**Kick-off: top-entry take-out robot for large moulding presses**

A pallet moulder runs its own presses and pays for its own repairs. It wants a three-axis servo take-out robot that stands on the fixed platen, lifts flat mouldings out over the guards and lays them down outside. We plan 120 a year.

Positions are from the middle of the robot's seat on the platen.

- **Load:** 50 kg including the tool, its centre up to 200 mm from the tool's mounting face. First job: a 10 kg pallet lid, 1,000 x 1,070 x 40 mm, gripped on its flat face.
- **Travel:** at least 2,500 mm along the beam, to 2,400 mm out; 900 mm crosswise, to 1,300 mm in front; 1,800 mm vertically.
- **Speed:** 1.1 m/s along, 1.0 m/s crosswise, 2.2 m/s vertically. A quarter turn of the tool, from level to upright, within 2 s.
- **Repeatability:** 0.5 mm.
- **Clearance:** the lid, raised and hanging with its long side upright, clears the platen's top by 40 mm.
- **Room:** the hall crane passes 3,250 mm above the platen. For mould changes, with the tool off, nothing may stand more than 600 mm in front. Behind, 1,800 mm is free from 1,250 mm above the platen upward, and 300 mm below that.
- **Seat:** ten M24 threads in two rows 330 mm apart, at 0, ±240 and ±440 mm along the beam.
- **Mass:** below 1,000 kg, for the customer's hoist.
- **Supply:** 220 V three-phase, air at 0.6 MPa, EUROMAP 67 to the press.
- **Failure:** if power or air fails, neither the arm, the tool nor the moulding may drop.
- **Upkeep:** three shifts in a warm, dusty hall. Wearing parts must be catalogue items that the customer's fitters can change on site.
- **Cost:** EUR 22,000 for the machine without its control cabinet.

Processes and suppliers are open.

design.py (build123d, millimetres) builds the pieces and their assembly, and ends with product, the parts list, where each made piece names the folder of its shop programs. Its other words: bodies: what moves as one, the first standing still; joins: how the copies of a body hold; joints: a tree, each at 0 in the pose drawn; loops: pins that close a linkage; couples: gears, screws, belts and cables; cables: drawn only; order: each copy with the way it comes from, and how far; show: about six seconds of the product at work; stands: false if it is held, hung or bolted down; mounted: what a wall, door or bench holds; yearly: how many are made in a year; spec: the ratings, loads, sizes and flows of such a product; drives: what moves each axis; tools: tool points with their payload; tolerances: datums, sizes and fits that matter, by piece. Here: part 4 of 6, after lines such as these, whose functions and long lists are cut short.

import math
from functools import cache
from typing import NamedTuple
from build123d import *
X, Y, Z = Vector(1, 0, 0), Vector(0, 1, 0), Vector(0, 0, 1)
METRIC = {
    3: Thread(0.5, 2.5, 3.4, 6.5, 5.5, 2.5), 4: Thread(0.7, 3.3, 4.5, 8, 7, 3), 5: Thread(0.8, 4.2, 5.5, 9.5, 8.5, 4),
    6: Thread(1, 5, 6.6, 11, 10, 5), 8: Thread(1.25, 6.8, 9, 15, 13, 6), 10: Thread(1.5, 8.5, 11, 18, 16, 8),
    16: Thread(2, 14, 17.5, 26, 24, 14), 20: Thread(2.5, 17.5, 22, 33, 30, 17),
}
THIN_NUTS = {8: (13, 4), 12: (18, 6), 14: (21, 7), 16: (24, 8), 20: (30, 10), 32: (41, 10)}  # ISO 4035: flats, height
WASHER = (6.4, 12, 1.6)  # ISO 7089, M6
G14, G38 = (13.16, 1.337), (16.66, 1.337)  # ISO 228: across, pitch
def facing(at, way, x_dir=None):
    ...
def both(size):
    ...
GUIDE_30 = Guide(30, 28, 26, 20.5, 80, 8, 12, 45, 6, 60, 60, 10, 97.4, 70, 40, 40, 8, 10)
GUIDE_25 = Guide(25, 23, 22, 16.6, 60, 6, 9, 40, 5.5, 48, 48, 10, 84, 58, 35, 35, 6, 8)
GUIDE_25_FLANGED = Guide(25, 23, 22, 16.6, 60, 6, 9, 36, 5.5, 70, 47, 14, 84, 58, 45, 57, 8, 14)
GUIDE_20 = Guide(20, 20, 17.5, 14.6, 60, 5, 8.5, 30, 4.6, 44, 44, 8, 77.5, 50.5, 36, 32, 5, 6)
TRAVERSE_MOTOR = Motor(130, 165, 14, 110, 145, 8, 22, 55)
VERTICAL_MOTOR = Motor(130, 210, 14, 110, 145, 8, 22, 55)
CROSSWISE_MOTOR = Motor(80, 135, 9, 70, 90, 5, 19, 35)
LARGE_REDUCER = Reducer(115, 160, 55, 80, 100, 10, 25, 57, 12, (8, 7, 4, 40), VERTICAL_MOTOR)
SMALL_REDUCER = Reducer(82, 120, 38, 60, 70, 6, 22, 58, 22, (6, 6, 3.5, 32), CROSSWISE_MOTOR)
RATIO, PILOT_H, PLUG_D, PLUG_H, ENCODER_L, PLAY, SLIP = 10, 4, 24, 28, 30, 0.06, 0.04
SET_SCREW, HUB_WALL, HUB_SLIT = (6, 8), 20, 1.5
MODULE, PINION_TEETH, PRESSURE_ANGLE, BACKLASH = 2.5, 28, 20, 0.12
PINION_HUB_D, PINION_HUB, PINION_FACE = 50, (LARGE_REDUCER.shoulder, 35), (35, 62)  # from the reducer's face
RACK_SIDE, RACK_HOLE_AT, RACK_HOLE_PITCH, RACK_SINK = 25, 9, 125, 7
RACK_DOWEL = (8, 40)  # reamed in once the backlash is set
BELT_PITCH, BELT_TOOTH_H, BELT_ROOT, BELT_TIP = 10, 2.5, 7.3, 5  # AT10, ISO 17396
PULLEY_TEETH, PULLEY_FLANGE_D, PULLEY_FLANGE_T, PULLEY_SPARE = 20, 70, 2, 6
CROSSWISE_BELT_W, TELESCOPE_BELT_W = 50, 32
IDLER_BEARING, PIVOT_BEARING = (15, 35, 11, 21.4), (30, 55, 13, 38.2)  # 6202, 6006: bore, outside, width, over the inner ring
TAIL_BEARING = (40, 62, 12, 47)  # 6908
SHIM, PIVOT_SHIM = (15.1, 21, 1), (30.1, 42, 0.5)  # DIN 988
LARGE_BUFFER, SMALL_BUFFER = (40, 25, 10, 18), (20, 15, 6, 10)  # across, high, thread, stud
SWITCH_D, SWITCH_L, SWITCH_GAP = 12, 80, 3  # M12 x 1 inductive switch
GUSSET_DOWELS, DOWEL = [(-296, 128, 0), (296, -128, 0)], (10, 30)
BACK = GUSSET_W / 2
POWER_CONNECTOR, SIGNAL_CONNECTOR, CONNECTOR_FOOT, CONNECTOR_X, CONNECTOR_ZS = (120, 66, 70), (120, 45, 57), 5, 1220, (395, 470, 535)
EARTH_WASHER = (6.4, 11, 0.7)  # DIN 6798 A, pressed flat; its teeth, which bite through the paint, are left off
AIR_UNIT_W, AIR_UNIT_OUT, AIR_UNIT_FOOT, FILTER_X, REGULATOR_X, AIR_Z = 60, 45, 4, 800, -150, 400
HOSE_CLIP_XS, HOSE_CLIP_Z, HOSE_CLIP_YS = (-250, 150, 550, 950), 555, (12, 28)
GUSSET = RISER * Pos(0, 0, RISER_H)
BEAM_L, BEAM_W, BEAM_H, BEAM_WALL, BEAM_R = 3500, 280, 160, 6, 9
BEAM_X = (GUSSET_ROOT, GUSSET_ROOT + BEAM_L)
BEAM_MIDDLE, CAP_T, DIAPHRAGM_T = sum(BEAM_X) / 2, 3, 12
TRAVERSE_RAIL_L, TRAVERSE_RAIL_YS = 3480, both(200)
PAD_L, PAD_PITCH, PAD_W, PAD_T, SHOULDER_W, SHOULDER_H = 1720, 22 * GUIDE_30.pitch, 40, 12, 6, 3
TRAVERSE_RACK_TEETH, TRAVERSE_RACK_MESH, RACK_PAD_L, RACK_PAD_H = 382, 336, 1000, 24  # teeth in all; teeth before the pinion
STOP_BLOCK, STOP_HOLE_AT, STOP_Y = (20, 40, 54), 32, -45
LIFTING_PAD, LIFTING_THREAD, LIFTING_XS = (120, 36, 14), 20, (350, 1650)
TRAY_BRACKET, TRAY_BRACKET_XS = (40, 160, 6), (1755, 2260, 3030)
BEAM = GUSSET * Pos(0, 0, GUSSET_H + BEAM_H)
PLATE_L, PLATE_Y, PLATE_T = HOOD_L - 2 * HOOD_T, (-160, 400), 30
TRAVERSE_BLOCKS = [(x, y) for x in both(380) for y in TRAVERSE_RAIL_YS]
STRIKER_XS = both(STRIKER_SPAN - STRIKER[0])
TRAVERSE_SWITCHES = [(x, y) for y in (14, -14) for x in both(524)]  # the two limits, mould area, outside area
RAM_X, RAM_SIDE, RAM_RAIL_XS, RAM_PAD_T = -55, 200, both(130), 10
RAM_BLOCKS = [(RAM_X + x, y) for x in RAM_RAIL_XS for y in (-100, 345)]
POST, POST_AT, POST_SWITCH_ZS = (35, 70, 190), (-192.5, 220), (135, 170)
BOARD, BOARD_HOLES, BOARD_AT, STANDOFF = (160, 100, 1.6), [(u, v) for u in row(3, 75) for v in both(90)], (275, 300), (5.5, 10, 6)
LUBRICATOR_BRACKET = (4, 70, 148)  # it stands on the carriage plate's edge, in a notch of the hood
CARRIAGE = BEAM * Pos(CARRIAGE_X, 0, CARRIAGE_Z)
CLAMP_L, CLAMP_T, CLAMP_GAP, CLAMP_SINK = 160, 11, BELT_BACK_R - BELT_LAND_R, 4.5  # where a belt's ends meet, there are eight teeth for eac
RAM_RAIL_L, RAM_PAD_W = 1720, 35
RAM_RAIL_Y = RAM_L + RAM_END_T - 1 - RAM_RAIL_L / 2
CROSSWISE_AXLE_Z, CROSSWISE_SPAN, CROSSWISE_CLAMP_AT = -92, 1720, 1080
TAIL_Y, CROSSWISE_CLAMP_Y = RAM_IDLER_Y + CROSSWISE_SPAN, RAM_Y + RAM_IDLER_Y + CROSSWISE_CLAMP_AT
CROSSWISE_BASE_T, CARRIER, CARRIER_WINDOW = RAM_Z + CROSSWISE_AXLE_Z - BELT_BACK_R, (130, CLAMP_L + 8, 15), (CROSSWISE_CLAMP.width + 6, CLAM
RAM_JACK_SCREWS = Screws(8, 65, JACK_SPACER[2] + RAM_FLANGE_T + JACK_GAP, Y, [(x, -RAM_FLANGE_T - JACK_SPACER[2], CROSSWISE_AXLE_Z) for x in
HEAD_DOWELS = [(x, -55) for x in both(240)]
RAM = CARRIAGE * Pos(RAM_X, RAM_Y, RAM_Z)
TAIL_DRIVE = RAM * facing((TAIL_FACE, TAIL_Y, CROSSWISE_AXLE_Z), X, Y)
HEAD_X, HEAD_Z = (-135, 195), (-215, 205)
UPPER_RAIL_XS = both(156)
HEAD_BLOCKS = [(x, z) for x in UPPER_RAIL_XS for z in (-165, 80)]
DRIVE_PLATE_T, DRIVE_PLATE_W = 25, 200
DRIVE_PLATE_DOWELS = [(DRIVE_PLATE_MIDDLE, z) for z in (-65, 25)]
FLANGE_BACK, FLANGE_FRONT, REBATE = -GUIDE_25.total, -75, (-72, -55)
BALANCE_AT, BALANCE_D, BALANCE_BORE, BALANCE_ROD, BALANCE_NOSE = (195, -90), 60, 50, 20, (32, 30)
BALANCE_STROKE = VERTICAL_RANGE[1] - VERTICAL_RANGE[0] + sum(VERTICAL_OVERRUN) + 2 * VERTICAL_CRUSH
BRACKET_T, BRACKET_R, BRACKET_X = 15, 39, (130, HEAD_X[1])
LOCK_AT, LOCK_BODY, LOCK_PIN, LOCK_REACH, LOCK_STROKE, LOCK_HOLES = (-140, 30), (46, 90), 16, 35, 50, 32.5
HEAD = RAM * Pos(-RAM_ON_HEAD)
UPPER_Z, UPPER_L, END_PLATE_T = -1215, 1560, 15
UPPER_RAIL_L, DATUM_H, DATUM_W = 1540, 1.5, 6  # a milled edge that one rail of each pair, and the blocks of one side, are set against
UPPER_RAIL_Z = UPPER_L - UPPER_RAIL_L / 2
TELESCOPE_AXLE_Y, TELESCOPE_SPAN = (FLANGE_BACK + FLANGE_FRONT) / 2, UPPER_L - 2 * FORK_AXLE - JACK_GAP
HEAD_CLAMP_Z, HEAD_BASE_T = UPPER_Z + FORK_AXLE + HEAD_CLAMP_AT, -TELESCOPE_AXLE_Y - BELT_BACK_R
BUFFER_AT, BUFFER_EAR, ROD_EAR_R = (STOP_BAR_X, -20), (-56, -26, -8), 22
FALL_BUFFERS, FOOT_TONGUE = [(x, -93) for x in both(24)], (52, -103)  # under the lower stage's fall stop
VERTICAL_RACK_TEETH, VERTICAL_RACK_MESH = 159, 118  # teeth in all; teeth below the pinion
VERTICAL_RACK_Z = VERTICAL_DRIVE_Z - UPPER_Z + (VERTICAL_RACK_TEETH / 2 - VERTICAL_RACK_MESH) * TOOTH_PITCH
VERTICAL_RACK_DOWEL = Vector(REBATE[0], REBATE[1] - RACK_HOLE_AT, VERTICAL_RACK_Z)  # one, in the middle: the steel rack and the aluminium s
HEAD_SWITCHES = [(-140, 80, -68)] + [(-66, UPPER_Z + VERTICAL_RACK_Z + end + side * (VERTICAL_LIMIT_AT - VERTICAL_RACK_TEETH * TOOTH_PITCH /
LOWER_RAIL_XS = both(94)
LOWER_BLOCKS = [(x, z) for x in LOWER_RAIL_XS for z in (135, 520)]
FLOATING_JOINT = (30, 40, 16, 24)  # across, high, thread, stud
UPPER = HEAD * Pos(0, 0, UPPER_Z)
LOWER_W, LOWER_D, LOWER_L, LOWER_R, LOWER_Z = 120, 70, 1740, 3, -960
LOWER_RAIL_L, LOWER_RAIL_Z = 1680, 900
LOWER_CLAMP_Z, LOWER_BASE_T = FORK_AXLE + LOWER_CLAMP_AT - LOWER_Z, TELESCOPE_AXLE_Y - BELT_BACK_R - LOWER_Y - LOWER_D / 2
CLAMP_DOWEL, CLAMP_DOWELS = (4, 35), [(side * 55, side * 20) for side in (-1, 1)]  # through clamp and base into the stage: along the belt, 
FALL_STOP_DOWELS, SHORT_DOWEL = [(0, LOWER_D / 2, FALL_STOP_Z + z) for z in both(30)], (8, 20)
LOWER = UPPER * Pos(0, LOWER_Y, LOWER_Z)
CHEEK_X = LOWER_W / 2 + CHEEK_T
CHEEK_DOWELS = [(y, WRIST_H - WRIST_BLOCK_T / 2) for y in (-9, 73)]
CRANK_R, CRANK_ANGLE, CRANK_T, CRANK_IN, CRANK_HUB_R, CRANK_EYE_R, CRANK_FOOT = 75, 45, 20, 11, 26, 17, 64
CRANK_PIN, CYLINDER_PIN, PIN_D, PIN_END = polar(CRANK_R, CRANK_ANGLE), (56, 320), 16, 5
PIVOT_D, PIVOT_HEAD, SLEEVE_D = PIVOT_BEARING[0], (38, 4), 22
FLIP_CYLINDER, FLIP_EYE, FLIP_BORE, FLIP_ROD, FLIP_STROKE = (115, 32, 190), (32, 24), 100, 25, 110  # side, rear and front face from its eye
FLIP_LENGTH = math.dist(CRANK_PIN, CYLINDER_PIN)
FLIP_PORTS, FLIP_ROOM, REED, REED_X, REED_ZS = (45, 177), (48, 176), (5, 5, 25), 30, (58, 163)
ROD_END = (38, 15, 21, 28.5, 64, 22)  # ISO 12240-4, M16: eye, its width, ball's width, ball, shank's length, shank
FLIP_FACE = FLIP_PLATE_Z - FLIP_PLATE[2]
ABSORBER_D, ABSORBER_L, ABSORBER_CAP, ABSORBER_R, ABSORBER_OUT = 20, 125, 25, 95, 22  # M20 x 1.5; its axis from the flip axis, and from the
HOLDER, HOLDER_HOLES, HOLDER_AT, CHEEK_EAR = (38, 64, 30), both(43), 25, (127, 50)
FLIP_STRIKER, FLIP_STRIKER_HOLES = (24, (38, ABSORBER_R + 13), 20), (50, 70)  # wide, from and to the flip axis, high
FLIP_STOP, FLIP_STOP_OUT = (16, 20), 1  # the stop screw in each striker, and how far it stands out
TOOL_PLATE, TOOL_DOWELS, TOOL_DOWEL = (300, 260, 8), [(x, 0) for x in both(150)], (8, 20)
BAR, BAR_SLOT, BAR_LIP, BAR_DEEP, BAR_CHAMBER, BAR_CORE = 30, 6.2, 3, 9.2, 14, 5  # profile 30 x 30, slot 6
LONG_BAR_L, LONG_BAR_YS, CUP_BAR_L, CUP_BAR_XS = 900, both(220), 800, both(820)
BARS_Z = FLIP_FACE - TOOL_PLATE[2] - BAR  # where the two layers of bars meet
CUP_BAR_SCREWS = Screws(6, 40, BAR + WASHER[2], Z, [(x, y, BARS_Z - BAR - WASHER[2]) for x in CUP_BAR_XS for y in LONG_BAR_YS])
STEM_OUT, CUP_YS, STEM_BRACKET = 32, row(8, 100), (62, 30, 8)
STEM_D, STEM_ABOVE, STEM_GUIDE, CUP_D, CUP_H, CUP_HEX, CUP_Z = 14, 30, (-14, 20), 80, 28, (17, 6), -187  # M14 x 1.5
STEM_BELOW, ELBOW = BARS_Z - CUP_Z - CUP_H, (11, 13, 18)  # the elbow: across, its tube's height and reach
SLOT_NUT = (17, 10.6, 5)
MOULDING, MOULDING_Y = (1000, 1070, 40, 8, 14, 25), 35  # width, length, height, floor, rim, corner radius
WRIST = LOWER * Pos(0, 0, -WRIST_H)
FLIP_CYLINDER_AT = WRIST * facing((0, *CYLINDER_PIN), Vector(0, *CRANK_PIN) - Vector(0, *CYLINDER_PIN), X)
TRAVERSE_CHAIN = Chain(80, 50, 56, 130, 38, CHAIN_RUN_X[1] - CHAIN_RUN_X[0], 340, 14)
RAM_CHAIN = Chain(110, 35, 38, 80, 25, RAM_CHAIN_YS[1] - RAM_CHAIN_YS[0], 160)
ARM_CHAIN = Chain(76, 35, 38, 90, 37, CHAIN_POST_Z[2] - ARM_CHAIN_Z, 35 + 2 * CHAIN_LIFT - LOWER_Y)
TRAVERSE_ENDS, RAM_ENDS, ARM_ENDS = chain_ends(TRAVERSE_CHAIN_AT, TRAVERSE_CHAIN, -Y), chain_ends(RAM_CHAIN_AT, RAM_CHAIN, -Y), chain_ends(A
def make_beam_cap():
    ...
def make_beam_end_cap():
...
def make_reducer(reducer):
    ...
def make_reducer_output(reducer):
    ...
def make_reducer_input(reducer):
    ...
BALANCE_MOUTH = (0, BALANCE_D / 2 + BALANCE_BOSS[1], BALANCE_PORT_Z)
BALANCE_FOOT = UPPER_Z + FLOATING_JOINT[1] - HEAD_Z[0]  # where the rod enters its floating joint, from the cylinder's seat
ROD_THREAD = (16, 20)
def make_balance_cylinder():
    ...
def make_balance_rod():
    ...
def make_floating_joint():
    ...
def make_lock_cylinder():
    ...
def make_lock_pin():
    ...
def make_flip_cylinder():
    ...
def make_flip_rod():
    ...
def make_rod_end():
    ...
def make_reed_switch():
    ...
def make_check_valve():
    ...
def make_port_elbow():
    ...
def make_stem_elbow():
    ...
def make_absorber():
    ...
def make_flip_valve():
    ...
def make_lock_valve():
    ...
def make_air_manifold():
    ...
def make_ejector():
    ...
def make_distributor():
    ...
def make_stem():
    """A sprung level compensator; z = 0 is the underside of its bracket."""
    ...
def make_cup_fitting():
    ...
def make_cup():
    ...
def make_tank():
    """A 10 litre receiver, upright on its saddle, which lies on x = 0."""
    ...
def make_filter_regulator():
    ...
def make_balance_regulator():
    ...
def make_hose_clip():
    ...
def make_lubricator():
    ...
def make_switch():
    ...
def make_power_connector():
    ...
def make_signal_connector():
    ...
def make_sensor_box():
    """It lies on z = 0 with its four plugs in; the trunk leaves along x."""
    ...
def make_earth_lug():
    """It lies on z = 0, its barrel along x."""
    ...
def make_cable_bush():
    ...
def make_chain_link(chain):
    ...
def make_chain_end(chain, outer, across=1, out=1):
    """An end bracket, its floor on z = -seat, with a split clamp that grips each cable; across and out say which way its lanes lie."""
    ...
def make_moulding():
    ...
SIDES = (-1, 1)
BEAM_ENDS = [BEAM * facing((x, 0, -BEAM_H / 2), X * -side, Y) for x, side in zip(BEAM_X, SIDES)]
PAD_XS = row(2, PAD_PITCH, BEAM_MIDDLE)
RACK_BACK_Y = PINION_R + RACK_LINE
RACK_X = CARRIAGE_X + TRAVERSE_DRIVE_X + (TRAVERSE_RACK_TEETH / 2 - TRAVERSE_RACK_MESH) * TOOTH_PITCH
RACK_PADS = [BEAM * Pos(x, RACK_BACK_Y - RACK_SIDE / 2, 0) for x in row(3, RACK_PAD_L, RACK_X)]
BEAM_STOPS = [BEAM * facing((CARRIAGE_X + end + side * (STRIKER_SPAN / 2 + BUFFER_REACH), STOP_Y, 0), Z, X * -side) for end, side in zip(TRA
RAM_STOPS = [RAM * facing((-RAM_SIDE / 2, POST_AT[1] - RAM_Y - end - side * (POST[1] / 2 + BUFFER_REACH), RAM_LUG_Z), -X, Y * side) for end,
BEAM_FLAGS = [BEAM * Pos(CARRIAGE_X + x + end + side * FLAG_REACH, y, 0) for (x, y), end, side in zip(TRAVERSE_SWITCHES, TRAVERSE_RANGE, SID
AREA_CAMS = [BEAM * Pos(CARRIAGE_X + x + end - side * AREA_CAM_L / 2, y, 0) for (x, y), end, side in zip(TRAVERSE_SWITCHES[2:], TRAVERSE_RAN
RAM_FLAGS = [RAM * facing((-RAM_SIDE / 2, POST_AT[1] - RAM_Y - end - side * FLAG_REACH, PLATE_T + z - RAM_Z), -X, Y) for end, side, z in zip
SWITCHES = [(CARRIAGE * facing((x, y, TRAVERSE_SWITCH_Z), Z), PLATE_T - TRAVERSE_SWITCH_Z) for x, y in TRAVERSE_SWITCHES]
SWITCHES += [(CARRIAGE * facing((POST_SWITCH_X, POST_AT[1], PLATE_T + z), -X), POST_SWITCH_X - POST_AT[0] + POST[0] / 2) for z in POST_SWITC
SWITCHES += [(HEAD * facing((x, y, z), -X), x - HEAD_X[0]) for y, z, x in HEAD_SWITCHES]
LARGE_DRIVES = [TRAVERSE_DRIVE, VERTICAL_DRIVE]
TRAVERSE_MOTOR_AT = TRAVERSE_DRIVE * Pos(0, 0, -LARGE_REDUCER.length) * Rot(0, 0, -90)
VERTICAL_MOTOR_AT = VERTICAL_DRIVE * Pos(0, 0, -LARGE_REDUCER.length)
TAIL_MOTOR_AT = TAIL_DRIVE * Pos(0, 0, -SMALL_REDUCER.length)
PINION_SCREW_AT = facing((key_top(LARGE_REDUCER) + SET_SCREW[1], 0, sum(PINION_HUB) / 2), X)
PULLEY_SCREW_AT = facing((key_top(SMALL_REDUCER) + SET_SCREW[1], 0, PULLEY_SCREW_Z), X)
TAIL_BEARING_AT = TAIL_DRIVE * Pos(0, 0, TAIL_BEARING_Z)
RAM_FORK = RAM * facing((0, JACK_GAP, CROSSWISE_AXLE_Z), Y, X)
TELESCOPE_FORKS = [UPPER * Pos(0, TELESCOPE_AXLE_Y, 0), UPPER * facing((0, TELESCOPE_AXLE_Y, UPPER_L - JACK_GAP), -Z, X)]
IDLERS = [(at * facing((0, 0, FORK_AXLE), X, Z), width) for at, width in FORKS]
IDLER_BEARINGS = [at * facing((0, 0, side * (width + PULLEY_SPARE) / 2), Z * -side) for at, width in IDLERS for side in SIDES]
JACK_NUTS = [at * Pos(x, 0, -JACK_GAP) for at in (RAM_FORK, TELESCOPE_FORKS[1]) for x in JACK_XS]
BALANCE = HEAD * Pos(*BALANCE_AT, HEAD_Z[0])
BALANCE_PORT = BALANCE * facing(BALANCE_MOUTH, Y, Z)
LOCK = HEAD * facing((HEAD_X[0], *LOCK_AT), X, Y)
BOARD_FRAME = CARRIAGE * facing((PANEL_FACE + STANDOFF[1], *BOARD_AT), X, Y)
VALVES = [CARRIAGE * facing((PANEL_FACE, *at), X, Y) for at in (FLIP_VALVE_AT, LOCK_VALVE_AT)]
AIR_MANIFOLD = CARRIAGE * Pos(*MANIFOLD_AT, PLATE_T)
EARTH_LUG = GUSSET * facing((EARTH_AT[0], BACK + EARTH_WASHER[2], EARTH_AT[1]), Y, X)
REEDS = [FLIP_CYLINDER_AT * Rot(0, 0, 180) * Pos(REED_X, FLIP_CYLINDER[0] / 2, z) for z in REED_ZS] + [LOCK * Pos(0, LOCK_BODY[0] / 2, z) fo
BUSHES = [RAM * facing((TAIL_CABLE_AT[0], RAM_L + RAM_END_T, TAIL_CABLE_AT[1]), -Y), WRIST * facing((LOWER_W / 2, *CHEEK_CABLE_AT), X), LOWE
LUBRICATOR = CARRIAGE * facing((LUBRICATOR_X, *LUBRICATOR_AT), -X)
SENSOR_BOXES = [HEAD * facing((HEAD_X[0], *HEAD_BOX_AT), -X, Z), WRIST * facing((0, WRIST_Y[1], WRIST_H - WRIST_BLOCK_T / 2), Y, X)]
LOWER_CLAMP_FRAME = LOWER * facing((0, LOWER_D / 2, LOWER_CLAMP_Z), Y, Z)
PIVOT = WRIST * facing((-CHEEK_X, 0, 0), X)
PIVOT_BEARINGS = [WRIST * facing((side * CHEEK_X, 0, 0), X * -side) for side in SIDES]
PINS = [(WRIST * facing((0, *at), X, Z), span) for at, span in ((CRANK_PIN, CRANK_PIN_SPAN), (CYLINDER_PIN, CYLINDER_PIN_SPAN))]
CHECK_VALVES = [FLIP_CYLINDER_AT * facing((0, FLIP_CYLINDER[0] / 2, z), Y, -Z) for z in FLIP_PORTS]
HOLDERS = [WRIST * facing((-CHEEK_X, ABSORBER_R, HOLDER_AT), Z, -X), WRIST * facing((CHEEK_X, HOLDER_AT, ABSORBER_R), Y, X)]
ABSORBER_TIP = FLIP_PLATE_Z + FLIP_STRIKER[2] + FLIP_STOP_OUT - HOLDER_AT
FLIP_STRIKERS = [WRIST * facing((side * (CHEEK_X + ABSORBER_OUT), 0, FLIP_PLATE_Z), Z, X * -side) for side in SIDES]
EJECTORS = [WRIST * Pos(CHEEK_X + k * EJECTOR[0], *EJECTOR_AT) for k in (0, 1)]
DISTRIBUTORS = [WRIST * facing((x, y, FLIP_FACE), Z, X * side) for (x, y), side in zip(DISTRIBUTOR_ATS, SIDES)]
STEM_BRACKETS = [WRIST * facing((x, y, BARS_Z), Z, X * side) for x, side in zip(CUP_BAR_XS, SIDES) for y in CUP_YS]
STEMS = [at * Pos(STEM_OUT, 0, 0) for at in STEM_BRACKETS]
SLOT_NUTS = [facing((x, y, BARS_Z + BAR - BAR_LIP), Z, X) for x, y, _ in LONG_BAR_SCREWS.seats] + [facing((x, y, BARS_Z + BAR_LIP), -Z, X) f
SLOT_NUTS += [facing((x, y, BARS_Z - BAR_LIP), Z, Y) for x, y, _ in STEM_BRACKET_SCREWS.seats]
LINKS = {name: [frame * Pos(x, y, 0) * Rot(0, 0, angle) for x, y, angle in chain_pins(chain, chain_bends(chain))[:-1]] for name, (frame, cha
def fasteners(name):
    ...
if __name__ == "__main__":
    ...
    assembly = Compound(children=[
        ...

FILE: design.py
        BEAM_ENDS[0] * make_beam_cap(),  # Beam cap-1
        BEAM * facing((BEAM_X[1] - CAP_T, 0, -BEAM_H / 2), X, Y) * make_beam_end_cap(),  # Beam end cap-1
        *[BEAM * Pos(x, TRAVERSE_RAIL_YS[0], 0) * make_master_rail_pad() for x in PAD_XS],  # Master rail pad
        *[BEAM * Pos(x, TRAVERSE_RAIL_YS[1], 0) * make_rail_pad() for x in PAD_XS],  # Rail pad
        *[at * make_rack_pad() for at in RACK_PADS],  # Rack pad
        *[at * make_stop_block() for at in BEAM_STOPS + RAM_STOPS],  # Stop block
        *[at * facing((0, 0, STOP_HOLE_AT), X) * make_buffer(LARGE_BUFFER) for at in BEAM_STOPS + RAM_STOPS],  # Large buffer
        *[at * make_switch_flag() for at in BEAM_FLAGS + RAM_FLAGS],  # Switch flag
        *[at * make_area_cam() for at in AREA_CAMS],  # Area cam
        *[BEAM * Pos(x, STOP_Y, 0) * make_lifting_pad() for x in LIFTING_XS],  # Lifting pad
        *[BEAM * Pos(x, BACK, -BEAM_H) * make_tray_bracket() for x in TRAY_BRACKET_XS],  # Tray bracket
        BEAM * make_chain_tray(),  # Chain tray-1
        *[BEAM * Pos(BEAM_MIDDLE, y, PAD_T) * make_rail(GUIDE_30, TRAVERSE_RAIL_L) for y in TRAVERSE_RAIL_YS],  # Traverse rail
        BEAM * facing((RACK_X, RACK_BACK_Y, RACK_PAD_H), Z, -X) * make_rack(TRAVERSE_RACK_TEETH, len(RACK_PADS)),  # Traverse rack-1
        *[at * facing((0, RACK_SIDE / 2 - RACK_HOLE_AT, RACK_PAD_H + RACK_SIDE), -Z) * make_dowel(*RACK_DOWEL) for at in RACK_PADS],  # Traverse rack dowel
        BEAM * Pos(BEAM_X[0], 0, -BEAM_H / 2) * make_tank(),  # Air tank-1
        GUSSET * Pos(FILTER_X, BACK, AIR_Z) * make_filter_regulator(),  # Filter regulator-1
        GUSSET * Pos(REGULATOR_X, BACK, AIR_Z) * make_balance_regulator(),  # Balance regulator-1
        *[GUSSET * Pos(x, BACK, HOSE_CLIP_Z) * make_hose_clip() for x in HOSE_CLIP_XS],  # Hose clip
        GUSSET * Pos(CONNECTOR_X, BACK, CONNECTOR_ZS[0]) * make_power_connector(),  # Power connector-1
        *[GUSSET * Pos(CONNECTOR_X, BACK, z) * make_signal_connector() for z in CONNECTOR_ZS[1:]],  # Base connector
        EARTH_LUG * Pos(0, 0, -EARTH_WASHER[2]) * make_ring(*EARTH_WASHER),  # Earth toothed washer-1
        EARTH_LUG * make_earth_lug(),  # Earth lug-1
        TRAVERSE_ENDS[0] * make_chain_end(TRAVERSE_CHAIN, outer=False),  # Traverse chain anchor-1
        *[at * make_chain_link(TRAVERSE_CHAIN) for at in LINKS["Traverse"]],  # Traverse chain link
        TRAVERSE_ENDS[1] * make_chain_end(TRAVERSE_CHAIN, outer=True, out=-1),  # Traverse chain end-1

        CARRIAGE * make_carriage_plate(),  # Carriage plate-1
        *[CARRIAGE * Pos(x, y, -GUIDE_30.total) * make_guide_block(GUIDE_30) for x, y in TRAVERSE_BLOCKS],  # Traverse block
        *[CARRIAGE * facing((x, y, PLATE_T + GUIDE_25_FLANGED.total), -Z, Y) * make_guide_block(GUIDE_25_FLANGED) for x, y in RAM_BLOCKS],  # Ram block
        *[CARRIAGE * Pos(x, STOP_Y, 0) * make_striker() for x in STRIKER_XS],  # Striker
        CARRIAGE * make_ram_stop_post(),  # Ram stop post-1
        *[at * make_switch() for at, _ in SWITCHES],  # Inductive switch
        *[at * Pos(0, 0, seat) * make_thin_nut(SWITCH_D) for at, seat in SWITCHES],  # Switch nut
        *[at * make_reducer(LARGE_REDUCER) for at in LARGE_DRIVES],  # Large reducer
        *[at * make_reducer_output(LARGE_REDUCER) for at in LARGE_DRIVES],  # Large reducer output
        *[at * make_reducer_input(LARGE_REDUCER) for at in LARGE_DRIVES],  # Large reducer input
        *[at * make_key(LARGE_REDUCER) for at in LARGE_DRIVES],  # Pinion key
        *[at * make_pinion() for at in LARGE_DRIVES],  # Pinion
        *[at * PINION_SCREW_AT * make_screw("ISO4026", *SET_SCREW) for at in LARGE_DRIVES],  # Pinion set screw
        TRAVERSE_MOTOR_AT * make_motor(TRAVERSE_MOTOR),  # Traverse motor-1
        TRAVERSE_MOTOR_AT * make_rotor(TRAVERSE_MOTOR),  # Traverse rotor-1
        CARRIAGE * make_clamp_carrier(),  # Clamp carrier-1
        CARRIAGE * facing((RAM_X, CROSSWISE_CLAMP_Y, 0), Z, Y) * make_crosswise_clamp_base(),  # Crosswise clamp base-1
        CARRIAGE * facing((RAM_X, CROSSWISE_CLAMP_Y, CROSSWISE_BASE_T + CLAMP_GAP), Z, Y) * make_crosswise_belt_clamp(),  # Crosswise belt clamp-1
        CARRIAGE * make_valve_panel(),  # Valve panel-1
        VALVES[0] * make_flip_valve(),  # Flip valve-1
        VALVES[1] * make_lock_valve(),  # Lock valve-1
        AIR_MANIFOLD * make_air_manifold(),  # Air manifold-1
        *[CARRIAGE * facing(at, X) * make_standoff() for at in STANDOFF_SEATS],  # Standoff
        BOARD_FRAME * make_io_board(),  # IO board-1
        CARRIAGE * make_chain_bracket(),  # Chain bracket-1
        RAM_ENDS[0] * make_chain_end(RAM_CHAIN, outer=False),  # Ram chain anchor-1
        *[at * make_chain_link(RAM_CHAIN) for at in LINKS["Ram"]],  # Ram chain link
        RAM_ENDS[1] * make_chain_end(RAM_CHAIN, outer=True, out=-1),  # Ram chain end-1
        CARRIAGE * make_hood_left(),  # Hood left-1
        CARRIAGE * make_hood_right(),  # Hood right-1
        CARRIAGE * make_hood_front(),  # Hood front-1
        CARRIAGE * make_hood_back(),  # Hood back-1
        CARRIAGE * make_hatch_frame(),  # Hatch frame-1
        CARRIAGE * make_hatch_cover(),  # Hatch cover-1
        CARRIAGE * make_lubricator_bracket(),  # Lubricator bracket-1
        LUBRICATOR * make_lubricator(),  # Lubricator-1
        LUBRICATOR * facing((0, 0, -LUBRICATOR_BRACKET[0]), -Z) * make_thin_nut(16),  # Lubricator nut-1

        RAM * make_ram_left(),  # Ram left-1
        RAM * make_ram_right(),  # Ram right-1
        RAM * make_ram_shelf(),  # Ram shelf-1
        RAM * make_ram_flange(),  # Ram flange-1
        RAM * make_ram_end(),  # Ram end-1
        *[RAM * facing((x, RAM_RAIL_Y, -RAM_SIDE / 2), -Z, Y) * make_ram_rail_pad() for x in RAM_RAIL_XS],  # Ram rail pad
        *[RAM * facing((x, RAM_RAIL_Y, -RAM_SIDE / 2 - RAM_PAD_T), -Z, Y) * make_rail(GUIDE_25, RAM_RAIL_L) for x in RAM_RAIL_XS],  # Ram rail
        RAM * make_tail_plate(),  # Tail plate-1
        RAM * make_bearing_plate(),  # Bearing plate-1
        TAIL_BEARING_AT * make_outer_ring(TAIL_BEARING),  # Tail bearing outer-1
        TAIL_BEARING_AT * make_inner_ring(TAIL_BEARING),  # Tail bearing inner-1
        RAM * make_pulley_guard(),  # Pulley guard-1
        *[at * make_cable_bush() for at in BUSHES],  # Cable bush
        TAIL_DRIVE * make_reducer(SMALL_REDUCER),  # Small reducer-1
        TAIL_DRIVE * make_reducer_output(SMALL_REDUCER),  # Small reducer output-1
        TAIL_DRIVE * make_reducer_input(SMALL_REDUCER),  # Small reducer input-1
        TAIL_DRIVE * make_key(SMALL_REDUCER),  # Pulley key-1
        TAIL_DRIVE * make_drive_pulley(),  # Drive pulley-1
        TAIL_DRIVE * PULLEY_SCREW_AT * make_screw("ISO4026", *SET_SCREW),  # Pulley set screw-1
        TAIL_MOTOR_AT * make_motor(CROSSWISE_MOTOR),  # Crosswise motor-1
        TAIL_MOTOR_AT * make_rotor(CROSSWISE_MOTOR),  # Crosswise rotor-1
        IDLERS[0][0] * make_belt(CROSSWISE_SPAN, CROSSWISE_BELT_W),  # Crosswise belt-1
        RAM_FORK * make_ram_fork(),  # Ram fork-1
        IDLERS[0][0] * make_idler(CROSSWISE_BELT_W),  # Ram idler-1
        IDLERS[0][0] * make_ram_axle(),  # Ram axle-1
        IDLER_BEARINGS[0] * Pos(0, 0, IDLER_BEARING[2]) * make_ram_idler_sleeve(),  # Ram idler sleeve-1
        *[at * make_outer_ring(IDLER_BEARING) for at in IDLER_BEARINGS],  # Idler bearing outer
        *[at * make_inner_ring(IDLER_BEARING) for at in IDLER_BEARINGS],  # Idler bearing inner
        *[at * Pos(0, 0, -SHIM[2]) * make_ring(*SHIM) for at in IDLER_BEARINGS],  # Idler shim
        *[at * facing((0, 0, side * axle_span(width) / 2), Z * side, -X) * make_e_clip() for at, width in IDLERS for side in SIDES],  # Axle clip
        *[RAM * facing(at, Y) * make_jack_spacer() for at in RAM_JACK_SCREWS.seats],  # Jack spacer
        *[at * make_thin_nut(RAM_JACK_SCREWS.d) for at in JACK_NUTS],  # Jack nut

        HEAD * make_head_plate(),  # Head plate-1
        *[RAM * facing((x, -DOWEL[1] - 0.5, z), Y) * make_dowel(*DOWEL) for x, z in HEAD_DOWELS],  # Head dowel
        *[HEAD * facing((x, FLANGE_BACK, z), Y, Z) * make_guide_block(GUIDE_25) for x, z in HEAD_BLOCKS],  # Head block
        HEAD * make_drive_plate(),  # Drive plate-1
        *[HEAD * facing((x, -DOWEL[1] / 2, z), Y) * make_dowel(*DOWEL) for x, z in DRIVE_PLATE_DOWELS],  # Drive plate dowel
        VERTICAL_MOTOR_AT * make_motor(VERTICAL_MOTOR),  # Vertical motor-1
        VERTICAL_MOTOR_AT * make_rotor(VERTICAL_MOTOR),  # Vertical rotor-1
        HEAD * make_pinion_cover(),  # Pinion cover-1
        HEAD * make_stop_bar(),  # Stop bar-1
        HEAD * facing((0, 0, HEAD_CLAMP_Z), -Y, Z) * make_head_clamp_base(),  # Head clamp base-1
        HEAD * facing((0, -HEAD_BASE_T - CLAMP_GAP, HEAD_CLAMP_Z), -Y, Z) * make_head_belt_clamp(),  # Head belt clamp-1
        HEAD * Pos(0, 0, HEAD_Z[0] - BRACKET_T) * make_cylinder_seat(),  # Cylinder seat-1
        HEAD * Pos(0, 0, HEAD_Z[1]) * make_cylinder_steady(),  # Cylinder steady-1
        BALANCE * make_balance_cylinder(),  # Balance cylinder-1
        BALANCE * make_balance_rod(),  # Balance rod-1
        BALANCE * facing((0, 0, -BRACKET_T), -Z) * make_thin_nut(BALANCE_NOSE[0]),  # Balance nose nut-1
        BALANCE_PORT * make_port_elbow(),  # Balance elbow-1
        LOCK * make_lock_cylinder(),  # Lock cylinder-1
        LOCK * make_lock_pin(),  # Lock pin-1
        *[at * make_sensor_box() for at in SENSOR_BOXES],  # Sensor box
        HEAD * make_chain_post(),  # Chain post-1
        ARM_ENDS[0] * make_chain_end(ARM_CHAIN, outer=False, across=-1, out=-1),  # Arm chain anchor-1
        *[at * make_chain_link(ARM_CHAIN) for at in LINKS["Arm"]],  # Arm chain link
        ARM_ENDS[1] * make_chain_end(ARM_CHAIN, outer=True, out=-1),  # Arm chain end-1

        UPPER * make_upper_stage(),  # Upper stage-1
        UPPER * make_stage_foot(),  # Stage foot-1
        UPPER * Pos(0, 0, UPPER_L) * make_stage_cap(),  # Stage cap-1
        *[UPPER * facing((*BUFFER_AT, z), Z * -side) * make_buffer(SMALL_BUFFER) for z, side in zip((0, UPPER_L), SIDES)],  # Small buffer
        *[UPPER * Pos(*at, 0) * make_buffer(SMALL_BUFFER) for at in FALL_BUFFERS],  # Fall buffer
        *[UPPER * facing((x, FLANGE_BACK, UPPER_RAIL_Z), Y, Z) * make_rail(GUIDE_25, UPPER_RAIL_L) for x in UPPER_RAIL_XS],  # Upper rail
        UPPER * facing((*REBATE, VERTICAL_RACK_Z), -X, -Z) * make_rack(VERTICAL_RACK_TEETH, 1),  # Vertical rack-1
        UPPER * facing(VERTICAL_RACK_DOWEL - X * RACK_SIDE, X) * make_dowel(*RACK_DOWEL),  # Vertical rack dowel-1
        *[UPPER * facing((x, FLANGE_FRONT - GUIDE_20.total, z), Y, Z) * make_guide_block(GUIDE_20) for x, z in LOWER_BLOCKS],  # Lower block
        *[at * make_telescope_fork() for at in TELESCOPE_FORKS],  # Telescope fork
        *[at * make_idler(width) for at, width in IDLERS[1:]],  # Telescope idler
        *[at * make_telescope_axle() for at, _ in IDLERS[1:]],  # Telescope axle
        *[at * Pos(0, 0, IDLER_BEARING[2]) * make_telescope_idler_sleeve() for at in IDLER_BEARINGS[2::2]],  # Telescope idler sleeve
        IDLERS[1][0] * make_belt(TELESCOPE_SPAN, TELESCOPE_BELT_W),  # Telescope belt-1
        UPPER * Pos(*BALANCE_AT, 0) * make_floating_joint(),  # Floating joint-1
        UPPER * facing((*BALANCE_AT, -END_PLATE_T), -Z) * make_thin_nut(FLOATING_JOINT[2]),  # Floating joint nut-1

        LOWER * make_lower_stage(),  # Lower stage-1
        *[LOWER * facing((x, LOWER_D / 2, LOWER_RAIL_Z), Y, Z) * make_rail(GUIDE_20, LOWER_RAIL_L) for x in LOWER_RAIL_XS],  # Lower rail
        LOWER_CLAMP_FRAME * make_lower_clamp_base(),  # Lower clamp base-1
        LOWER_CLAMP_FRAME * Pos(0, 0, LOWER_BASE_T + CLAMP_GAP) * make_lower_belt_clamp(),  # Lower belt clamp-1
        *[LOWER_CLAMP_FRAME * Pos(*at, LOWER_BASE_T + CLAMP_GAP + CLAMP_T - CLAMP_DOWEL[1]) * make_dowel(*CLAMP_DOWEL) for at in CLAMP_DOWELS],  # Clamp dowel
        LOWER * make_fall_stop(),  # Fall stop-1
        *[LOWER * facing(Vector(at) - Y * SHORT_DOWEL[1] / 2, Y) * make_dowel(*SHORT_DOWEL) for at in FALL_STOP_DOWELS],  # Fall stop dowel
        LOWER * make_catch_plate(),  # Catch plate-1
        LOWER * make_chain_angle(),  # Chain angle-1

        WRIST * make_wrist_block(),  # Wrist block-1
        WRIST * make_left_cheek(),  # Left cheek-1
        WRIST * make_right_cheek(),  # Right cheek-1
        *[WRIST * facing((side * (LOWER_W - SHORT_DOWEL[1]) / 2, *at), X * side) * make_dowel(*SHORT_DOWEL) for side in SIDES for at in CHEEK_DOWELS],  # Cheek dowel
        WRIST * make_wrist_cover(),  # Wrist cover-1
        *[at * make_outer_ring(PIVOT_BEARING) for at in PIVOT_BEARINGS],  # Pivot bearing outer
        *[at * make_inner_ring(PIVOT_BEARING) for at in PIVOT_BEARINGS],  # Pivot bearing inner
        PIVOT * make_pivot_pin(),  # Pivot pin-1
        *[PIVOT * Pos(0, 0, z) * make_pivot_washer() for z in (2 * CHEEK_X, -PIVOT_HEAD[1])],  # Pivot washer
        *[at * Pos(0, 0, PIVOT_BEARING[2]) * make_pivot_outer_sleeve() for at in PIVOT_BEARINGS],  # Pivot outer sleeve
        *[WRIST * facing((side * (CRANK_IN + CRANK_T), 0, 0), X * side) * make_ring(*PIVOT_SHIM) for side in SIDES],  # Pivot shim
        WRIST * facing((-CRANK_IN, 0, 0), X) * make_pivot_middle_sleeve(),  # Pivot middle sleeve-1
        *[WRIST * Pos(x, 0, 0) * make_crank() for x in both(2 * CRANK_IN + CRANK_T)],  # Crank
        WRIST * make_flip_plate(),  # Flip plate-1
        *[at * make_flip_striker() for at in FLIP_STRIKERS],  # Flip striker
        *[at * facing((0, ABSORBER_R, FLIP_STRIKER[2] + FLIP_STOP_OUT - FLIP_STOP[1]), -Z) * make_screw("ISO4026", *FLIP_STOP) for at in FLIP_STRIKERS],  # Flip stop screw, thread lock
        PINS[0][0] * make_crank_pin(),  # Crank pin-1
        PINS[1][0] * make_cylinder_pin(),  # Cylinder pin-1

        *[at * facing((0, 0, side * span / 2), Z * side, -X) * make_e_clip() for at, span in PINS for side in SIDES],  # Pin clip
        *[WRIST * facing((side * LOWER_W / 2, *CYLINDER_PIN), X * -side) * make_cylinder_sleeve() for side in SIDES],  # Cylinder sleeve
        FLIP_CYLINDER_AT * make_flip_cylinder(),  # Flip cylinder-1
        FLIP_CYLINDER_AT * make_flip_rod(),  # Flip rod-1
        FLIP_CYLINDER_AT * Pos(0, 0, FLIP_LENGTH) * make_rod_end(),  # Rod end-1
        *[at * make_reed_switch() for at in REEDS],  # Reed switch
        *[at * make_check_valve() for at in CHECK_VALVES],  # Check valve
        *[at * make_absorber_holder() for at in HOLDERS],  # Absorber holder
        *[at * Pos(ABSORBER_OUT, 0, ABSORBER_TIP) * make_absorber() for at in HOLDERS],  # Shock absorber
        *[at * Pos(ABSORBER_OUT, 0, HOLDER[2] / 2) * Rot(0, 0, 30) * make_thin_nut(ABSORBER_D) for at in HOLDERS],  # Absorber nut
        *[at * make_ejector() for at in EJECTORS],  # Vacuum ejector

        WRIST * make_tool_plate(),  # Tool plate-1
        *[WRIST * Pos(x, y, FLIP_FACE - TOOL_PLATE[2] + 1) * make_dowel(*TOOL_DOWEL) for x, y in TOOL_DOWELS],  # Tool dowel
        *[WRIST * facing((-LONG_BAR_L / 2, y, BARS_Z + BAR / 2), X, Y) * make_long_bar() for y in LONG_BAR_YS],  # Long bar
        *[WRIST * facing((x, -CUP_BAR_L / 2, BARS_Z - BAR / 2), Y, X) * make_cup_bar() for x in CUP_BAR_XS],  # Cup bar
        *[WRIST * at * make_slot_nut() for at in SLOT_NUTS],  # Slot nut
        *[WRIST * Pos(at) * make_ring(*WASHER) for at in CUP_BAR_SCREWS.seats],  # Cup bar washer
        *[at * make_stem_bracket() for at in STEM_BRACKETS],  # Stem bracket
        *[at * make_stem() for at in STEMS],  # Cup stem
        *[at * Pos(0, 0, z) * Rot(0, 0, 30) * make_thin_nut(STEM_D) for z in (-THIN_NUTS[STEM_D][1], STEM_BRACKET[2]) for at in STEMS],  # Stem nut
        *[at * facing((0, 0, STEM_ABOVE), Z, -X) * make_stem_elbow() for at in STEMS],  # Stem elbow
        *[at * Pos(0, 0, -STEM_BELOW) * make_cup_fitting() for at in STEMS],  # Cup fitting
        *[at * Pos(0, 0, -STEM_BELOW) * make_cup() for at in STEMS],  # Suction cup
        *[at * make_distributor() for at in DISTRIBUTORS],  # Distributor
        WRIST * Pos(0, MOULDING_Y, CUP_Z) * make_moulding(),  # Pallet lid-1

        *fasteners("Gusset screw"),  # Gusset screw
        *fasteners("Beam cap screw"),  # Beam cap screw
        *fasteners("Tank screw"),  # Tank screw
        *fasteners("Traverse rail screw"),  # Traverse rail screw
        *fasteners("Traverse rack screw"),  # Traverse rack screw
        *fasteners("Service screw"),  # Service screw
        *fasteners("Earth screw"),  # Earth screw
        *fasteners("Tray screw"),  # Tray screw
        *fasteners("Traverse block screw"),  # Traverse block screw
        *fasteners("Ram block screw"),  # Ram block screw
        *fasteners("Striker screw"),  # Striker screw
        *fasteners("Stop post screw"),  # Stop post screw
        *fasteners("Traverse reducer screw"),  # Traverse reducer screw
        *fasteners("Traverse motor screw"),  # Traverse motor screw
        *fasteners("Traverse hub screw"),  # Traverse hub screw
        *fasteners("Crosswise hub screw"),  # Crosswise hub screw
        *fasteners("Vertical hub screw"),  # Vertical hub screw
        *fasteners("Crosswise clamp screw, thread lock"),  # Crosswise clamp screw, thread lock
        *fasteners("Carrier screw"),  # Carrier screw
        *fasteners("Lubricator screw"),  # Lubricator screw
        *fasteners("Hatch screw"),  # Hatch screw
        *fasteners("Panel screw, thread lock"),  # Panel screw, thread lock
        *fasteners("Valve screw"),  # Valve screw
        *fasteners("Board screw"),  # Board screw
        *fasteners("Carriage chain screw"),  # Carriage chain screw
        *fasteners("Hood screw"),  # Hood screw
        *fasteners("Ram rail screw"),  # Ram rail screw
        *fasteners("Ram jack screw"),  # Ram jack screw
        *fasteners("Tail plate screw"),  # Tail plate screw
        *fasteners("Guard screw"),  # Guard screw
        *fasteners("Tail reducer screw"),  # Tail reducer screw
        *fasteners("Tail motor screw"),  # Tail motor screw
        *fasteners("Ram chain screw"),  # Ram chain screw
        *fasteners("Head screw"),  # Head screw
        *fasteners("Head block screw"),  # Head block screw
        *fasteners("Head clamp screw, thread lock"),  # Head clamp screw, thread lock
        *fasteners("Drive plate screw"),  # Drive plate screw
        *fasteners("Vertical reducer screw"),  # Vertical reducer screw
        *fasteners("Vertical motor screw"),  # Vertical motor screw
        *fasteners("Pinion cover screw"),  # Pinion cover screw
        *fasteners("Cylinder bracket screw"),  # Cylinder bracket screw
        *fasteners("Stop bar screw"),  # Stop bar screw
        *fasteners("Lock screw"),  # Lock screw
        *fasteners("Head box screw"),  # Head box screw
        *fasteners("Chain post screw"),  # Chain post screw
        *fasteners("Upper rail screw"),  # Upper rail screw
        *fasteners("Vertical rack screw"),  # Vertical rack screw
        *fasteners("Lower block screw"),  # Lower block screw
        *fasteners("Stage end screw"),  # Stage end screw
        *fasteners("Foot fork screw"),  # Foot fork screw
        *fasteners("Top jack screw"),  # Top jack screw
        *fasteners("Lower rail screw"),  # Lower rail screw
        *fasteners("Lower clamp screw, thread lock"),  # Lower clamp screw, thread lock
        *fasteners("Catch screw"),  # Catch screw
        *fasteners("Fall stop screw, thread lock"),  # Fall stop screw, thread lock
        *fasteners("Chain angle screw, thread lock"),  # Chain angle screw, thread lock
        *fasteners("Lower chain screw"),  # Lower chain screw
        *fasteners("Wrist block screw"),  # Wrist block screw
        *fasteners("Cheek screw"),  # Cheek screw
        *fasteners("Wrist cover screw"),  # Wrist cover screw
        *fasteners("Holder screw, thread lock"),  # Holder screw, thread lock
        *fasteners("Wrist box screw"),  # Wrist box screw
        *fasteners("Ejector screw"),  # Ejector screw
        *fasteners("Pivot screw, thread lock"),  # Pivot screw, thread lock
        *fasteners("Crank screw, thread lock"),  # Crank screw, thread lock
        *fasteners("Flip striker screw, thread lock"),  # Flip striker screw, thread lock
        *fasteners("Tool screw"),  # Tool screw
        *fasteners("Long bar screw"),  # Long bar screw
        *fasteners("Cup bar screw"),  # Cup bar screw
        *fasteners("Stem bracket screw"),  # Stem bracket screw
        *fasteners("Distributor screw"),  # Distributor screw
    ])


# ================================================================ product
def each(name, count=1, first=1):
    return [f"{name}-{k}" for k in range(first, first + count)]


def ones(*names):
    return [f"{name}-1" for name in names]


def point(frame, at=(0, 0, 0)):
    return [round(value, 3) for value in (frame * Pos(at)).position]


def heading(frame, way):
    return [round(value, 5) for value in (frame * Pos(way)).position - frame.position]


def made(material, finish, **more):
    return {"material": material, "finish": finish, **more}


def bought(name, material, finish, grams, *threads, **more):
    return {"bought": name, "material": material, "finish": finish, "grams": round(grams, 1), **({"threads": list(threads)} if threads else {}), **more}


def thread(male, d, at, way, length, pitch=None):
    return {"male": male, "d": d, "pitch": pitch or METRIC[d].pitch, "from": list(Vector(at)), "to": list(Vector(at) + way * length)}


ORIGIN = (0, 0, 0)
WHITE = "#eef0f2 paint"
PAINTED, PAINTED_SHEET, PAINTED_ALUMINIUM = made("mild steel S235", WHITE), made("steel DC01", WHITE), made("aluminium 6061-T6", WHITE)
ALUMINIUM, EXTRUSION, STEEL = made("aluminium 6061-T6", "aluminium"), made("aluminium 6063-T6", "aluminium"), made("steel C45", "blackened steel")
MADE = [
    (PAINTED, ["Riser foot", "Riser flange", "Riser side", "Riser end", "Riser rib", "Riser end rib", "Gusset flange", "Gusset front", "Gusset back", "Gusset web", "Gusset inner web", "Gusset short web", "Slope plate",
               "Beam tube", "Beam diaphragm", "Beam cap", "Beam end cap", "Master rail pad", "Rail pad", "Rack pad", "Stop block", "Switch flag", "Area cam", "Lifting pad", "Tray bracket",
               "Ram left", "Ram right", "Ram flange", "Ram end", "Ram rail pad", "Hatch frame", "Lubricator bracket"]),
    (PAINTED_SHEET, ["Chain tray", "Ram shelf", "Pulley guard", "Hood left", "Hood right", "Hood front", "Hood back", "Hatch cover", "Pinion cover", "Wrist cover"]),
    (made("mild steel S235", "zinc steel"), ["Valve panel", "Chain bracket", "Chain post", "Chain angle", "Catch plate", "Fall stop"]),
    (PAINTED_ALUMINIUM, ["Carriage plate", "Head plate", "Drive plate", "Tail plate", "Bearing plate", "Cylinder seat", "Cylinder steady", "Stage foot", "Stage cap"]),
    (made("aluminium 6063-T6", WHITE), ["Upper stage", "Lower stage"]),
    (ALUMINIUM, ["Striker", "Ram stop post", "Stop bar", "Ram fork", "Telescope fork", "Crosswise clamp base", "Head clamp base", "Lower clamp base", "Wrist block", "Left cheek", "Right cheek", "Crank", "Flip plate",
                 "Crosswise belt clamp", "Head belt clamp", "Lower belt clamp", "Clamp carrier", "Absorber holder", "Tool plate", "Stem bracket"]),
    (EXTRUSION, ["Long bar", "Cup bar"]),
    (STEEL, ["Jack spacer", "Ram idler sleeve", "Telescope idler sleeve", "Pivot washer", "Pivot outer sleeve", "Pivot middle sleeve", "Cylinder sleeve", "Flip striker"]),
    (made("alloy steel 42CrMo4", "blackened steel"), ["Ram axle", "Telescope axle"]),
    (made("FR4", "green"), ["IO board"]),
]
FINE_THREADS = {
    "Carriage plate": {"threads": [thread(False, SWITCH_D, (x, y, 0), Z, PLATE_T, 1) for x, y in TRAVERSE_SWITCHES]},
    "Ram stop post": {"threads": [thread(False, SWITCH_D, (POST_AT[0] - POST[0] / 2, POST_AT[1], PLATE_T + z), X, POST[0], 1) for z in POST_SWITCH_ZS]},
    "Drive plate": {"threads": [thread(False, SWITCH_D, (HEAD_X[0], y, z), X, DRIVE_PLATE_T, 1) for y, z, _ in HEAD_SWITCHES]},
    "Absorber holder": {"threads": [thread(False, ABSORBER_D, (ABSORBER_OUT, 0, -HOLDER[2] / 2), Z, HOLDER[2], 1.5)]},
}


def guide_set(rail, runner, guide, length, kilonewtons, grams_a_metre, grams):
    name = f"profile rail and carriage {guide.size}, {'flanged' if guide.block_width > guide.body_width else 'standard'}, {length} long, {kilonewtons} kN"
    return {rail: bought(name, "steel", "steel", grams_a_metre * length / 1000), runner: bought(name, "steel", "blackened steel", grams, *[thread(False, guide.thread, at, -Z, guide.deep) for at in block_threads(guide)])}


def servo(axis, name, grams):
    return {f"{axis} motor": bought(name, "aluminium", "black paint", 0.7 * grams), f"{axis} rotor": bought(name, "steel", "steel", 0.3 * grams)}


def planetary(size, reducer, newton_metres, grams):
    name = f"planetary reducer {reducer.d}, {RATIO}:1, {newton_metres} N m, keyed output, clamping input hub"
    return {f"{size} reducer": bought(name, "steel", "aluminium", 0.72 * grams, *[thread(False, d, at, way, depth) for at, way, d, depth in reducer_threads(reducer)]),
            f"{size} reducer output": bought(name, "steel", "steel", 0.18 * grams), f"{size} reducer input": bought(name, "steel", "steel", 0.1 * grams, thread(False, 6, Vector(hub_screw(reducer).seats[0]) - Y * (8 + HUB_SLIT / 2), -Y, 18))}


def chain_set(axis, chain, grams_a_metre):
    name = f"cable chain {chain.width} x {chain.height}, R{chain.radius}, {chain.links} links of {chain.pitch}, with pivoting end brackets and their cable clamps"
    return {f"{axis} chain {part}": bought(name, "PA6-GF30", "#26282b plastic", grams_a_metre * chain.pitch / 1000) for part in ("anchor", "link", "end")}


def timing_belt(span, width):
    length = 2 * span + PULLEY_TEETH * BELT_PITCH
    return bought(f"timing belt AT10, steel cord, {width} wide, {length} long, cut from the roll, its ends butted in a clamp", "polyurethane", "white rubber", 0.0058 * width * length)


def buffer(size):
    return bought(f"urethane buffer {size[0]} x {size[1]}, stud M{size[2]}", "polyurethane", "black rubber", size[0] ** 2 / 28, thread(True, size[2], ORIGIN, -Z, size[3]))


# The balance cylinder is under pressure all the time: at 0.44 MPa it lifts 725 N of the 2,500 N that the arm and a full payload put on the rack, and the motor holds the rest with 69 % of its rated torque.
BALANCE_NAME = f"round air cylinder {BALANCE_BORE} x {BALANCE_STROKE:g}, single acting pull, low friction, nose M32 x 1.5 with nut, port G3/8, 825 N at 5 bar"
FLIP_NAME = f"air cylinder {FLIP_BORE} x {FLIP_STROKE}, rear eye, nitrile seals, magnetic piston, 3850 N at 4.9 bar"
LOCK_NAME = f"compact air cylinder 32 x {LOCK_STROKE}, spring extended, magnetic piston, hardened rod {LOCK_PIN}"
PIVOT_BEARING_NAME, CUP_NAME = "sealed ball bearing 6006-2RS, 30 x 55 x 13", "vacuum suction cup 80 mm, flat, nitrile, G1/4 male, 170 N"
TAIL_BEARING_NAME = "sealed ball bearing 6908-2RS, 40 x 62 x 12"
BOUGHT = {
    **guide_set("Traverse rail", "Traverse block", GUIDE_30, TRAVERSE_RAIL_L, 38.7, 4470, 880),
    **guide_set("Ram rail", "Ram block", GUIDE_25_FLANGED, RAM_RAIL_L, 26.5, 3210, 590),
    **guide_set("Upper rail", "Head block", GUIDE_25, UPPER_RAIL_L, 26.5, 3210, 510),
    **guide_set("Lower rail", "Lower block", GUIDE_20, LOWER_RAIL_L, 17.8, 2210, 300),
    **servo("Traverse", "AC servo motor 130 frame, 220 V, 1.5 kW, 4.8 N m, 3000 rpm, absolute encoder", 7500),
    **servo("Crosswise", "AC servo motor 80 frame, 220 V, 750 W, 2.39 N m, 3000 rpm, absolute encoder", 2900),
    **servo("Vertical", "AC servo motor 130 frame, 220 V, 3 kW, 9.55 N m, 3000 rpm, absolute encoder, 24 V spring brake 19.6 N m", 13000),
    **planetary("Large", LARGE_REDUCER, 200, 7500),
    **planetary("Small", SMALL_REDUCER, 45, 3000),
    **chain_set("Traverse", TRAVERSE_CHAIN, 1300), **chain_set("Ram", RAM_CHAIN, 1100), **chain_set("Arm", ARM_CHAIN, 900),
    "Traverse rack": bought(f"hardened and ground rack, module {MODULE}, 25 x 25, {TRAVERSE_RACK_TEETH} teeth", "steel", "blackened steel", 12900),
    "Vertical rack": bought(f"hardened and ground rack, module {MODULE}, 25 x 25, {VERTICAL_RACK_TEETH} teeth", "steel", "blackened steel", 5370),
    "Pinion": bought(f"case-hardened and ground spur gear, module {MODULE}, {PINION_TEETH} teeth, bore 25 with keyway", "steel", "blackened steel", 950, thread(False, SET_SCREW[0], (PINION_HUB_D / 2, 0, sum(PINION_HUB) / 2), -X, 9.2)),
    "Pinion key": bought("parallel key DIN 6885 A 8 x 7 x 40", "steel", "steel", 17),
    "Pulley key": bought("parallel key DIN 6885 A 6 x 6 x 32", "steel", "steel", 9),
    "Drive pulley": bought("steel timing pulley AT10, 20 teeth, 50 mm belt, hub 40 k6, bore 22 with keyway", "steel", "blackened steel", 1180, thread(False, SET_SCREW[0], (28, 0, PULLEY_SCREW_Z), -X, 14.2)),
    "Ram idler": bought("timing idler pulley AT10, 20 teeth, 50 mm belt, seats for two 6202", "aluminium", "aluminium", 300),
    "Telescope idler": bought("timing idler pulley AT10, 20 teeth, 32 mm belt, seats for two 6202", "aluminium", "aluminium", 200),
    "Crosswise belt": timing_belt(CROSSWISE_SPAN, CROSSWISE_BELT_W),
    "Telescope belt": timing_belt(TELESCOPE_SPAN, TELESCOPE_BELT_W),
    "Idler bearing outer": {"bought": "BEARING 6202"}, "Idler bearing inner": {"bought": "BEARING 6202"},
    "Pivot bearing outer": bought(PIVOT_BEARING_NAME, "steel", "steel", 75), "Pivot bearing inner": bought(PIVOT_BEARING_NAME, "steel", "steel", 41),
    "Tail bearing outer": bought(TAIL_BEARING_NAME, "steel", "steel", 72), "Tail bearing inner": bought(TAIL_BEARING_NAME, "steel", "steel", 40),
    "Idler shim": bought("shim washer DIN 988 15 x 21 x 1", "steel", "steel", 1.3),
    "Pivot shim": bought("shim washer DIN 988 30 x 42 x 0.5", "steel", "steel", 2.6),
    "Large buffer": buffer(LARGE_BUFFER), "Small buffer": buffer(SMALL_BUFFER), "Fall buffer": buffer(SMALL_BUFFER),
    "Balance cylinder": bought(BALANCE_NAME, "aluminium", "#dfe2e5 paint", 3100, thread(True, BALANCE_NOSE[0], ORIGIN, -Z, BALANCE_NOSE[1], 1.5), thread(False, G38[0], BALANCE_MOUTH, -Y, 10, G38[1])),
    "Balance rod": bought(BALANCE_NAME, "steel", "chrome", 2950, thread(True, ROD_THREAD[0], (0, 0, BALANCE_FOOT), -Z, ROD_THREAD[1])),
    "Balance nose nut": bought("cylinder nose nut M32 x 1.5", "steel", "zinc steel", 50, thread(False, BALANCE_NOSE[0], ORIGIN, Z, THIN_NUTS[BALANCE_NOSE[0]][1], 1.5)),
    "Balance elbow": bought("one-touch elbow fitting, G3/8 to 16 mm tube", "brass", "nickel", 75, thread(True, G38[0], ORIGIN, -Z, 8, G38[1])),
    "Floating joint": bought("floating joint M16 for cylinder rods", "steel", "zinc steel", 200, thread(True, FLOATING_JOINT[2], ORIGIN, -Z, FLOATING_JOINT[3]), thread(False, ROD_THREAD[0], (0, 0, FLOATING_JOINT[1]), -Z, ROD_THREAD[1] + 3)),
    "Lock cylinder": bought(LOCK_NAME, "aluminium", "aluminium", 340), "Lock pin": bought(LOCK_NAME, "steel", "chrome", 190),
    "Flip cylinder": bought(FLIP_NAME, "aluminium", "aluminium", 3100, *[thread(False, G14[0], (0, FLIP_CYLINDER[0] / 2, z), -Y, 7.5, G14[1]) for z in FLIP_PORTS]),
    "Flip rod": bought(FLIP_NAME, "steel", "chrome", 1100, thread(True, ROD_THREAD[0], (0, 0, FLIP_LENGTH - ROD_END[4]), Z, ROD_THREAD[1])),
    "Reed switch": bought("drop-in reed switch for cylinder slots, 24 V 50 mA", "PA6", "black plastic", 6),
    "Pivot pin": bought(f"hardened and ground shaft {PIVOT_D} h7, {PIVOT_L:g} long, tapped M8 at both ends", "steel", "steel", 825,
                        *[thread(False, screws.d, Vector(screws.seats[0]) + screws.way * screws.grip, screws.way, 19) for screws in PIVOT_SCREWS]),
    "Crank pin": bought(f"hardened and ground shaft {PIN_D} f8, {CRANK_PIN_SPAN + 2 * PIN_END:g} long, grooved at both ends for DIN 6799 clips", "steel", "steel", 112),
    "Cylinder pin": bought(f"hardened and ground shaft {PIN_D} f8, {CYLINDER_PIN_SPAN + 2 * PIN_END:g} long, grooved at both ends for DIN 6799 clips", "steel", "steel", 254),
    "Flip stop screw, thread lock": bought("hardened stop screw M16 x 20, flat face, hexagon socket", "steel", "blackened steel", 27, thread(True, FLIP_STOP[0], ORIGIN, -Z, FLIP_STOP[1])),
    "Rod end": bought("cylinder rod eye M16, PTFE lined, bore 16", "steel", "zinc steel", 210, thread(False, ROD_THREAD[0], (0, 0, -ROD_END[4]), Z, ROD_THREAD[1] + 8)),
    "Check valve": bought("pilot check valve with throttle, G1/4, 8 mm tube, 4 mm pilot and branch", "brass", "nickel", 70, thread(True, G14[0], ORIGIN, -Z, 7, G14[1])),
    "Shock absorber": bought("hydraulic shock absorber M20 x 1.5, stroke 15, 60 J, with side load adaptor for 25 degrees", "steel", "nickel", 240, thread(True, ABSORBER_D, (0, 0, ABSORBER_CAP), Z, ABSORBER_L - ABSORBER_CAP - 7, 1.5)),
    "Flip valve": bought("5/3 solenoid valve G1/4, exhaust centre, two coils 24 V 3 W, with push-in fittings and silencers", "aluminium", "aluminium", 400),
    "Lock valve": bought("3/2 solenoid valve G1/4, normally closed, 24 V 3 W, with push-in fittings and throttled silencer", "aluminium", "aluminium", 250),
    "Air manifold": bought("air distributor block, one 10 mm and four 8 mm push-in ports", "aluminium", "aluminium", 210),
    "Earth lug": bought("crimp ring terminal M6 for 6 mm2 earth wire", "copper", "nickel", 3),
    "Earth toothed washer": bought("toothed lock washer DIN 6798 A 6.4", "steel", "zinc steel", 0.4),
    "Cable bush": bought("push-in cable grommet for a 26 mm hole", "TPE", "black rubber", 4),
    "Vacuum ejector": bought("compact vacuum ejector with normally open valve, vacuum check valve, blow-off valve and vacuum switch, two coils 24 V 3 W, 110 l/min", "PA6-GF30", "white plastic", 280),
    "Distributor": bought("vacuum distributor, one 8 mm and eight 6 mm push-in ports", "aluminium", "#e0561e paint", 150),
    "Cup stem": bought("spring plunger for suction cups, M14 x 1.5, G1/4, stroke 15", "brass", "nickel", 80, thread(True, STEM_D, (0, 0, STEM_GUIDE[0]), Z, STEM_GUIDE[1] - STEM_GUIDE[0], 1.5),
                       thread(False, G14[0], (0, 0, -STEM_BELOW), Z, 11.5, G14[1]), thread(False, 5, (0, 0, STEM_ABOVE), -Z, 6)),
    "Stem elbow": bought("one-touch elbow fitting, M5 to 6 mm tube", "brass", "nickel", 9, thread(True, 5, ORIGIN, -Z, 4)),
    "Cup fitting": bought(CUP_NAME, "brass", "nickel", 25, thread(True, G14[0], ORIGIN, Z, 9.5, G14[1])),
    "Suction cup": bought(CUP_NAME, "nitrile rubber", "black rubber", 28),
    "Air tank": bought("air receiver 10 l, 11 bar, with saddle, safety valve and drain", "steel", WHITE, 8400),
    "Filter regulator": bought("filter regulator G1/2 with lockable shut-off and dump valve, gauge, branching module and 24 V pressure switch, set to 0.49 MPa", "aluminium", "#50545a paint", 1000),
    "Balance regulator": bought("relieving precision regulator G1/2 with gauge, set to 0.44 MPa", "aluminium", "#50545a paint", 550),
    "Hose clip": bought("double hose clip for 16 and 10 mm tube", "PA6", "black plastic", 10),
    # It feeds the nearest ram block; the racks are greased by hand, and the other blocks through nipples that are left off
    "Lubricator": bought("single-point grease lubricator, 250 ml, stud M16", "PA6", "white plastic", 480, thread(True, 16, ORIGIN, -Z, 14)),
    "Inductive switch": bought("inductive proximity switch M12 x 1, 24 V PNP, NO and NC outputs, 6 mm range", "brass", "nickel", 45, thread(True, SWITCH_D, (0, 0, 2), Z, SWITCH_L - 5, 1)),
    "Power connector": bought("heavy-duty connector, nine 70 A contacts and earth, 690 V, surface housing with three M20 glands and one M16", "aluminium", "#8b9094 paint", 750),
    "Base connector": bought("heavy-duty connector, size 24B, 16 A 500 V, with coding pins, surface housing with an M16 gland and an M32 gland with a three-hole seal", "aluminium", "#8b9094 paint", 420),
    "Sensor box": bought("passive sensor box, four five-pole M8 sockets with their plugs, trunk cable gland, 24 V 2 A", "PA6", "black plastic", 90),
    "Standoff": bought("brass board spacer M3, 10 high, with stud", "brass", "brass", 2.2, thread(True, 3, ORIGIN, -Z, STANDOFF[2]), thread(False, 3, (0, 0, STANDOFF[1]), -Z, STANDOFF[2])),
    "Slot nut": bought("slot nut M6 for slot 6", "steel", "zinc steel", 6.1, thread(False, 6, (0, 0, -SLOT_NUT[2]), Z, SLOT_NUT[2] + 0.9)),
    "Pallet lid": bought("moulded pallet lid 1000 x 1070", "HDPE", "#1268e6 plastic", 9700, prop=True),
}
STANDARD = {
    "ISO2338 10x30": ["Gusset dowel", "Head dowel", "Drive plate dowel"], "ISO2338 8x20": ["Tool dowel", "Cheek dowel", "Fall stop dowel"],
    "ISO2338 8x40": ["Traverse rack dowel", "Vertical rack dowel"], "ISO2338 4x35": ["Clamp dowel"], "ISO4026 M6x8": ["Pinion set screw", "Pulley set screw"],
    "ISO4035 M8": ["Jack nut"], "ISO4035 M12x1": ["Switch nut"], "ISO4035 M14x1.5": ["Stem nut"], "ISO4035 M20x1.5": ["Absorber nut"], "ISO4035 M16": ["Lubricator nut", "Floating joint nut"], "DIN6799 12": ["Pin clip", "Axle clip"], "ISO7089 M6": ["Cup bar washer"],
}
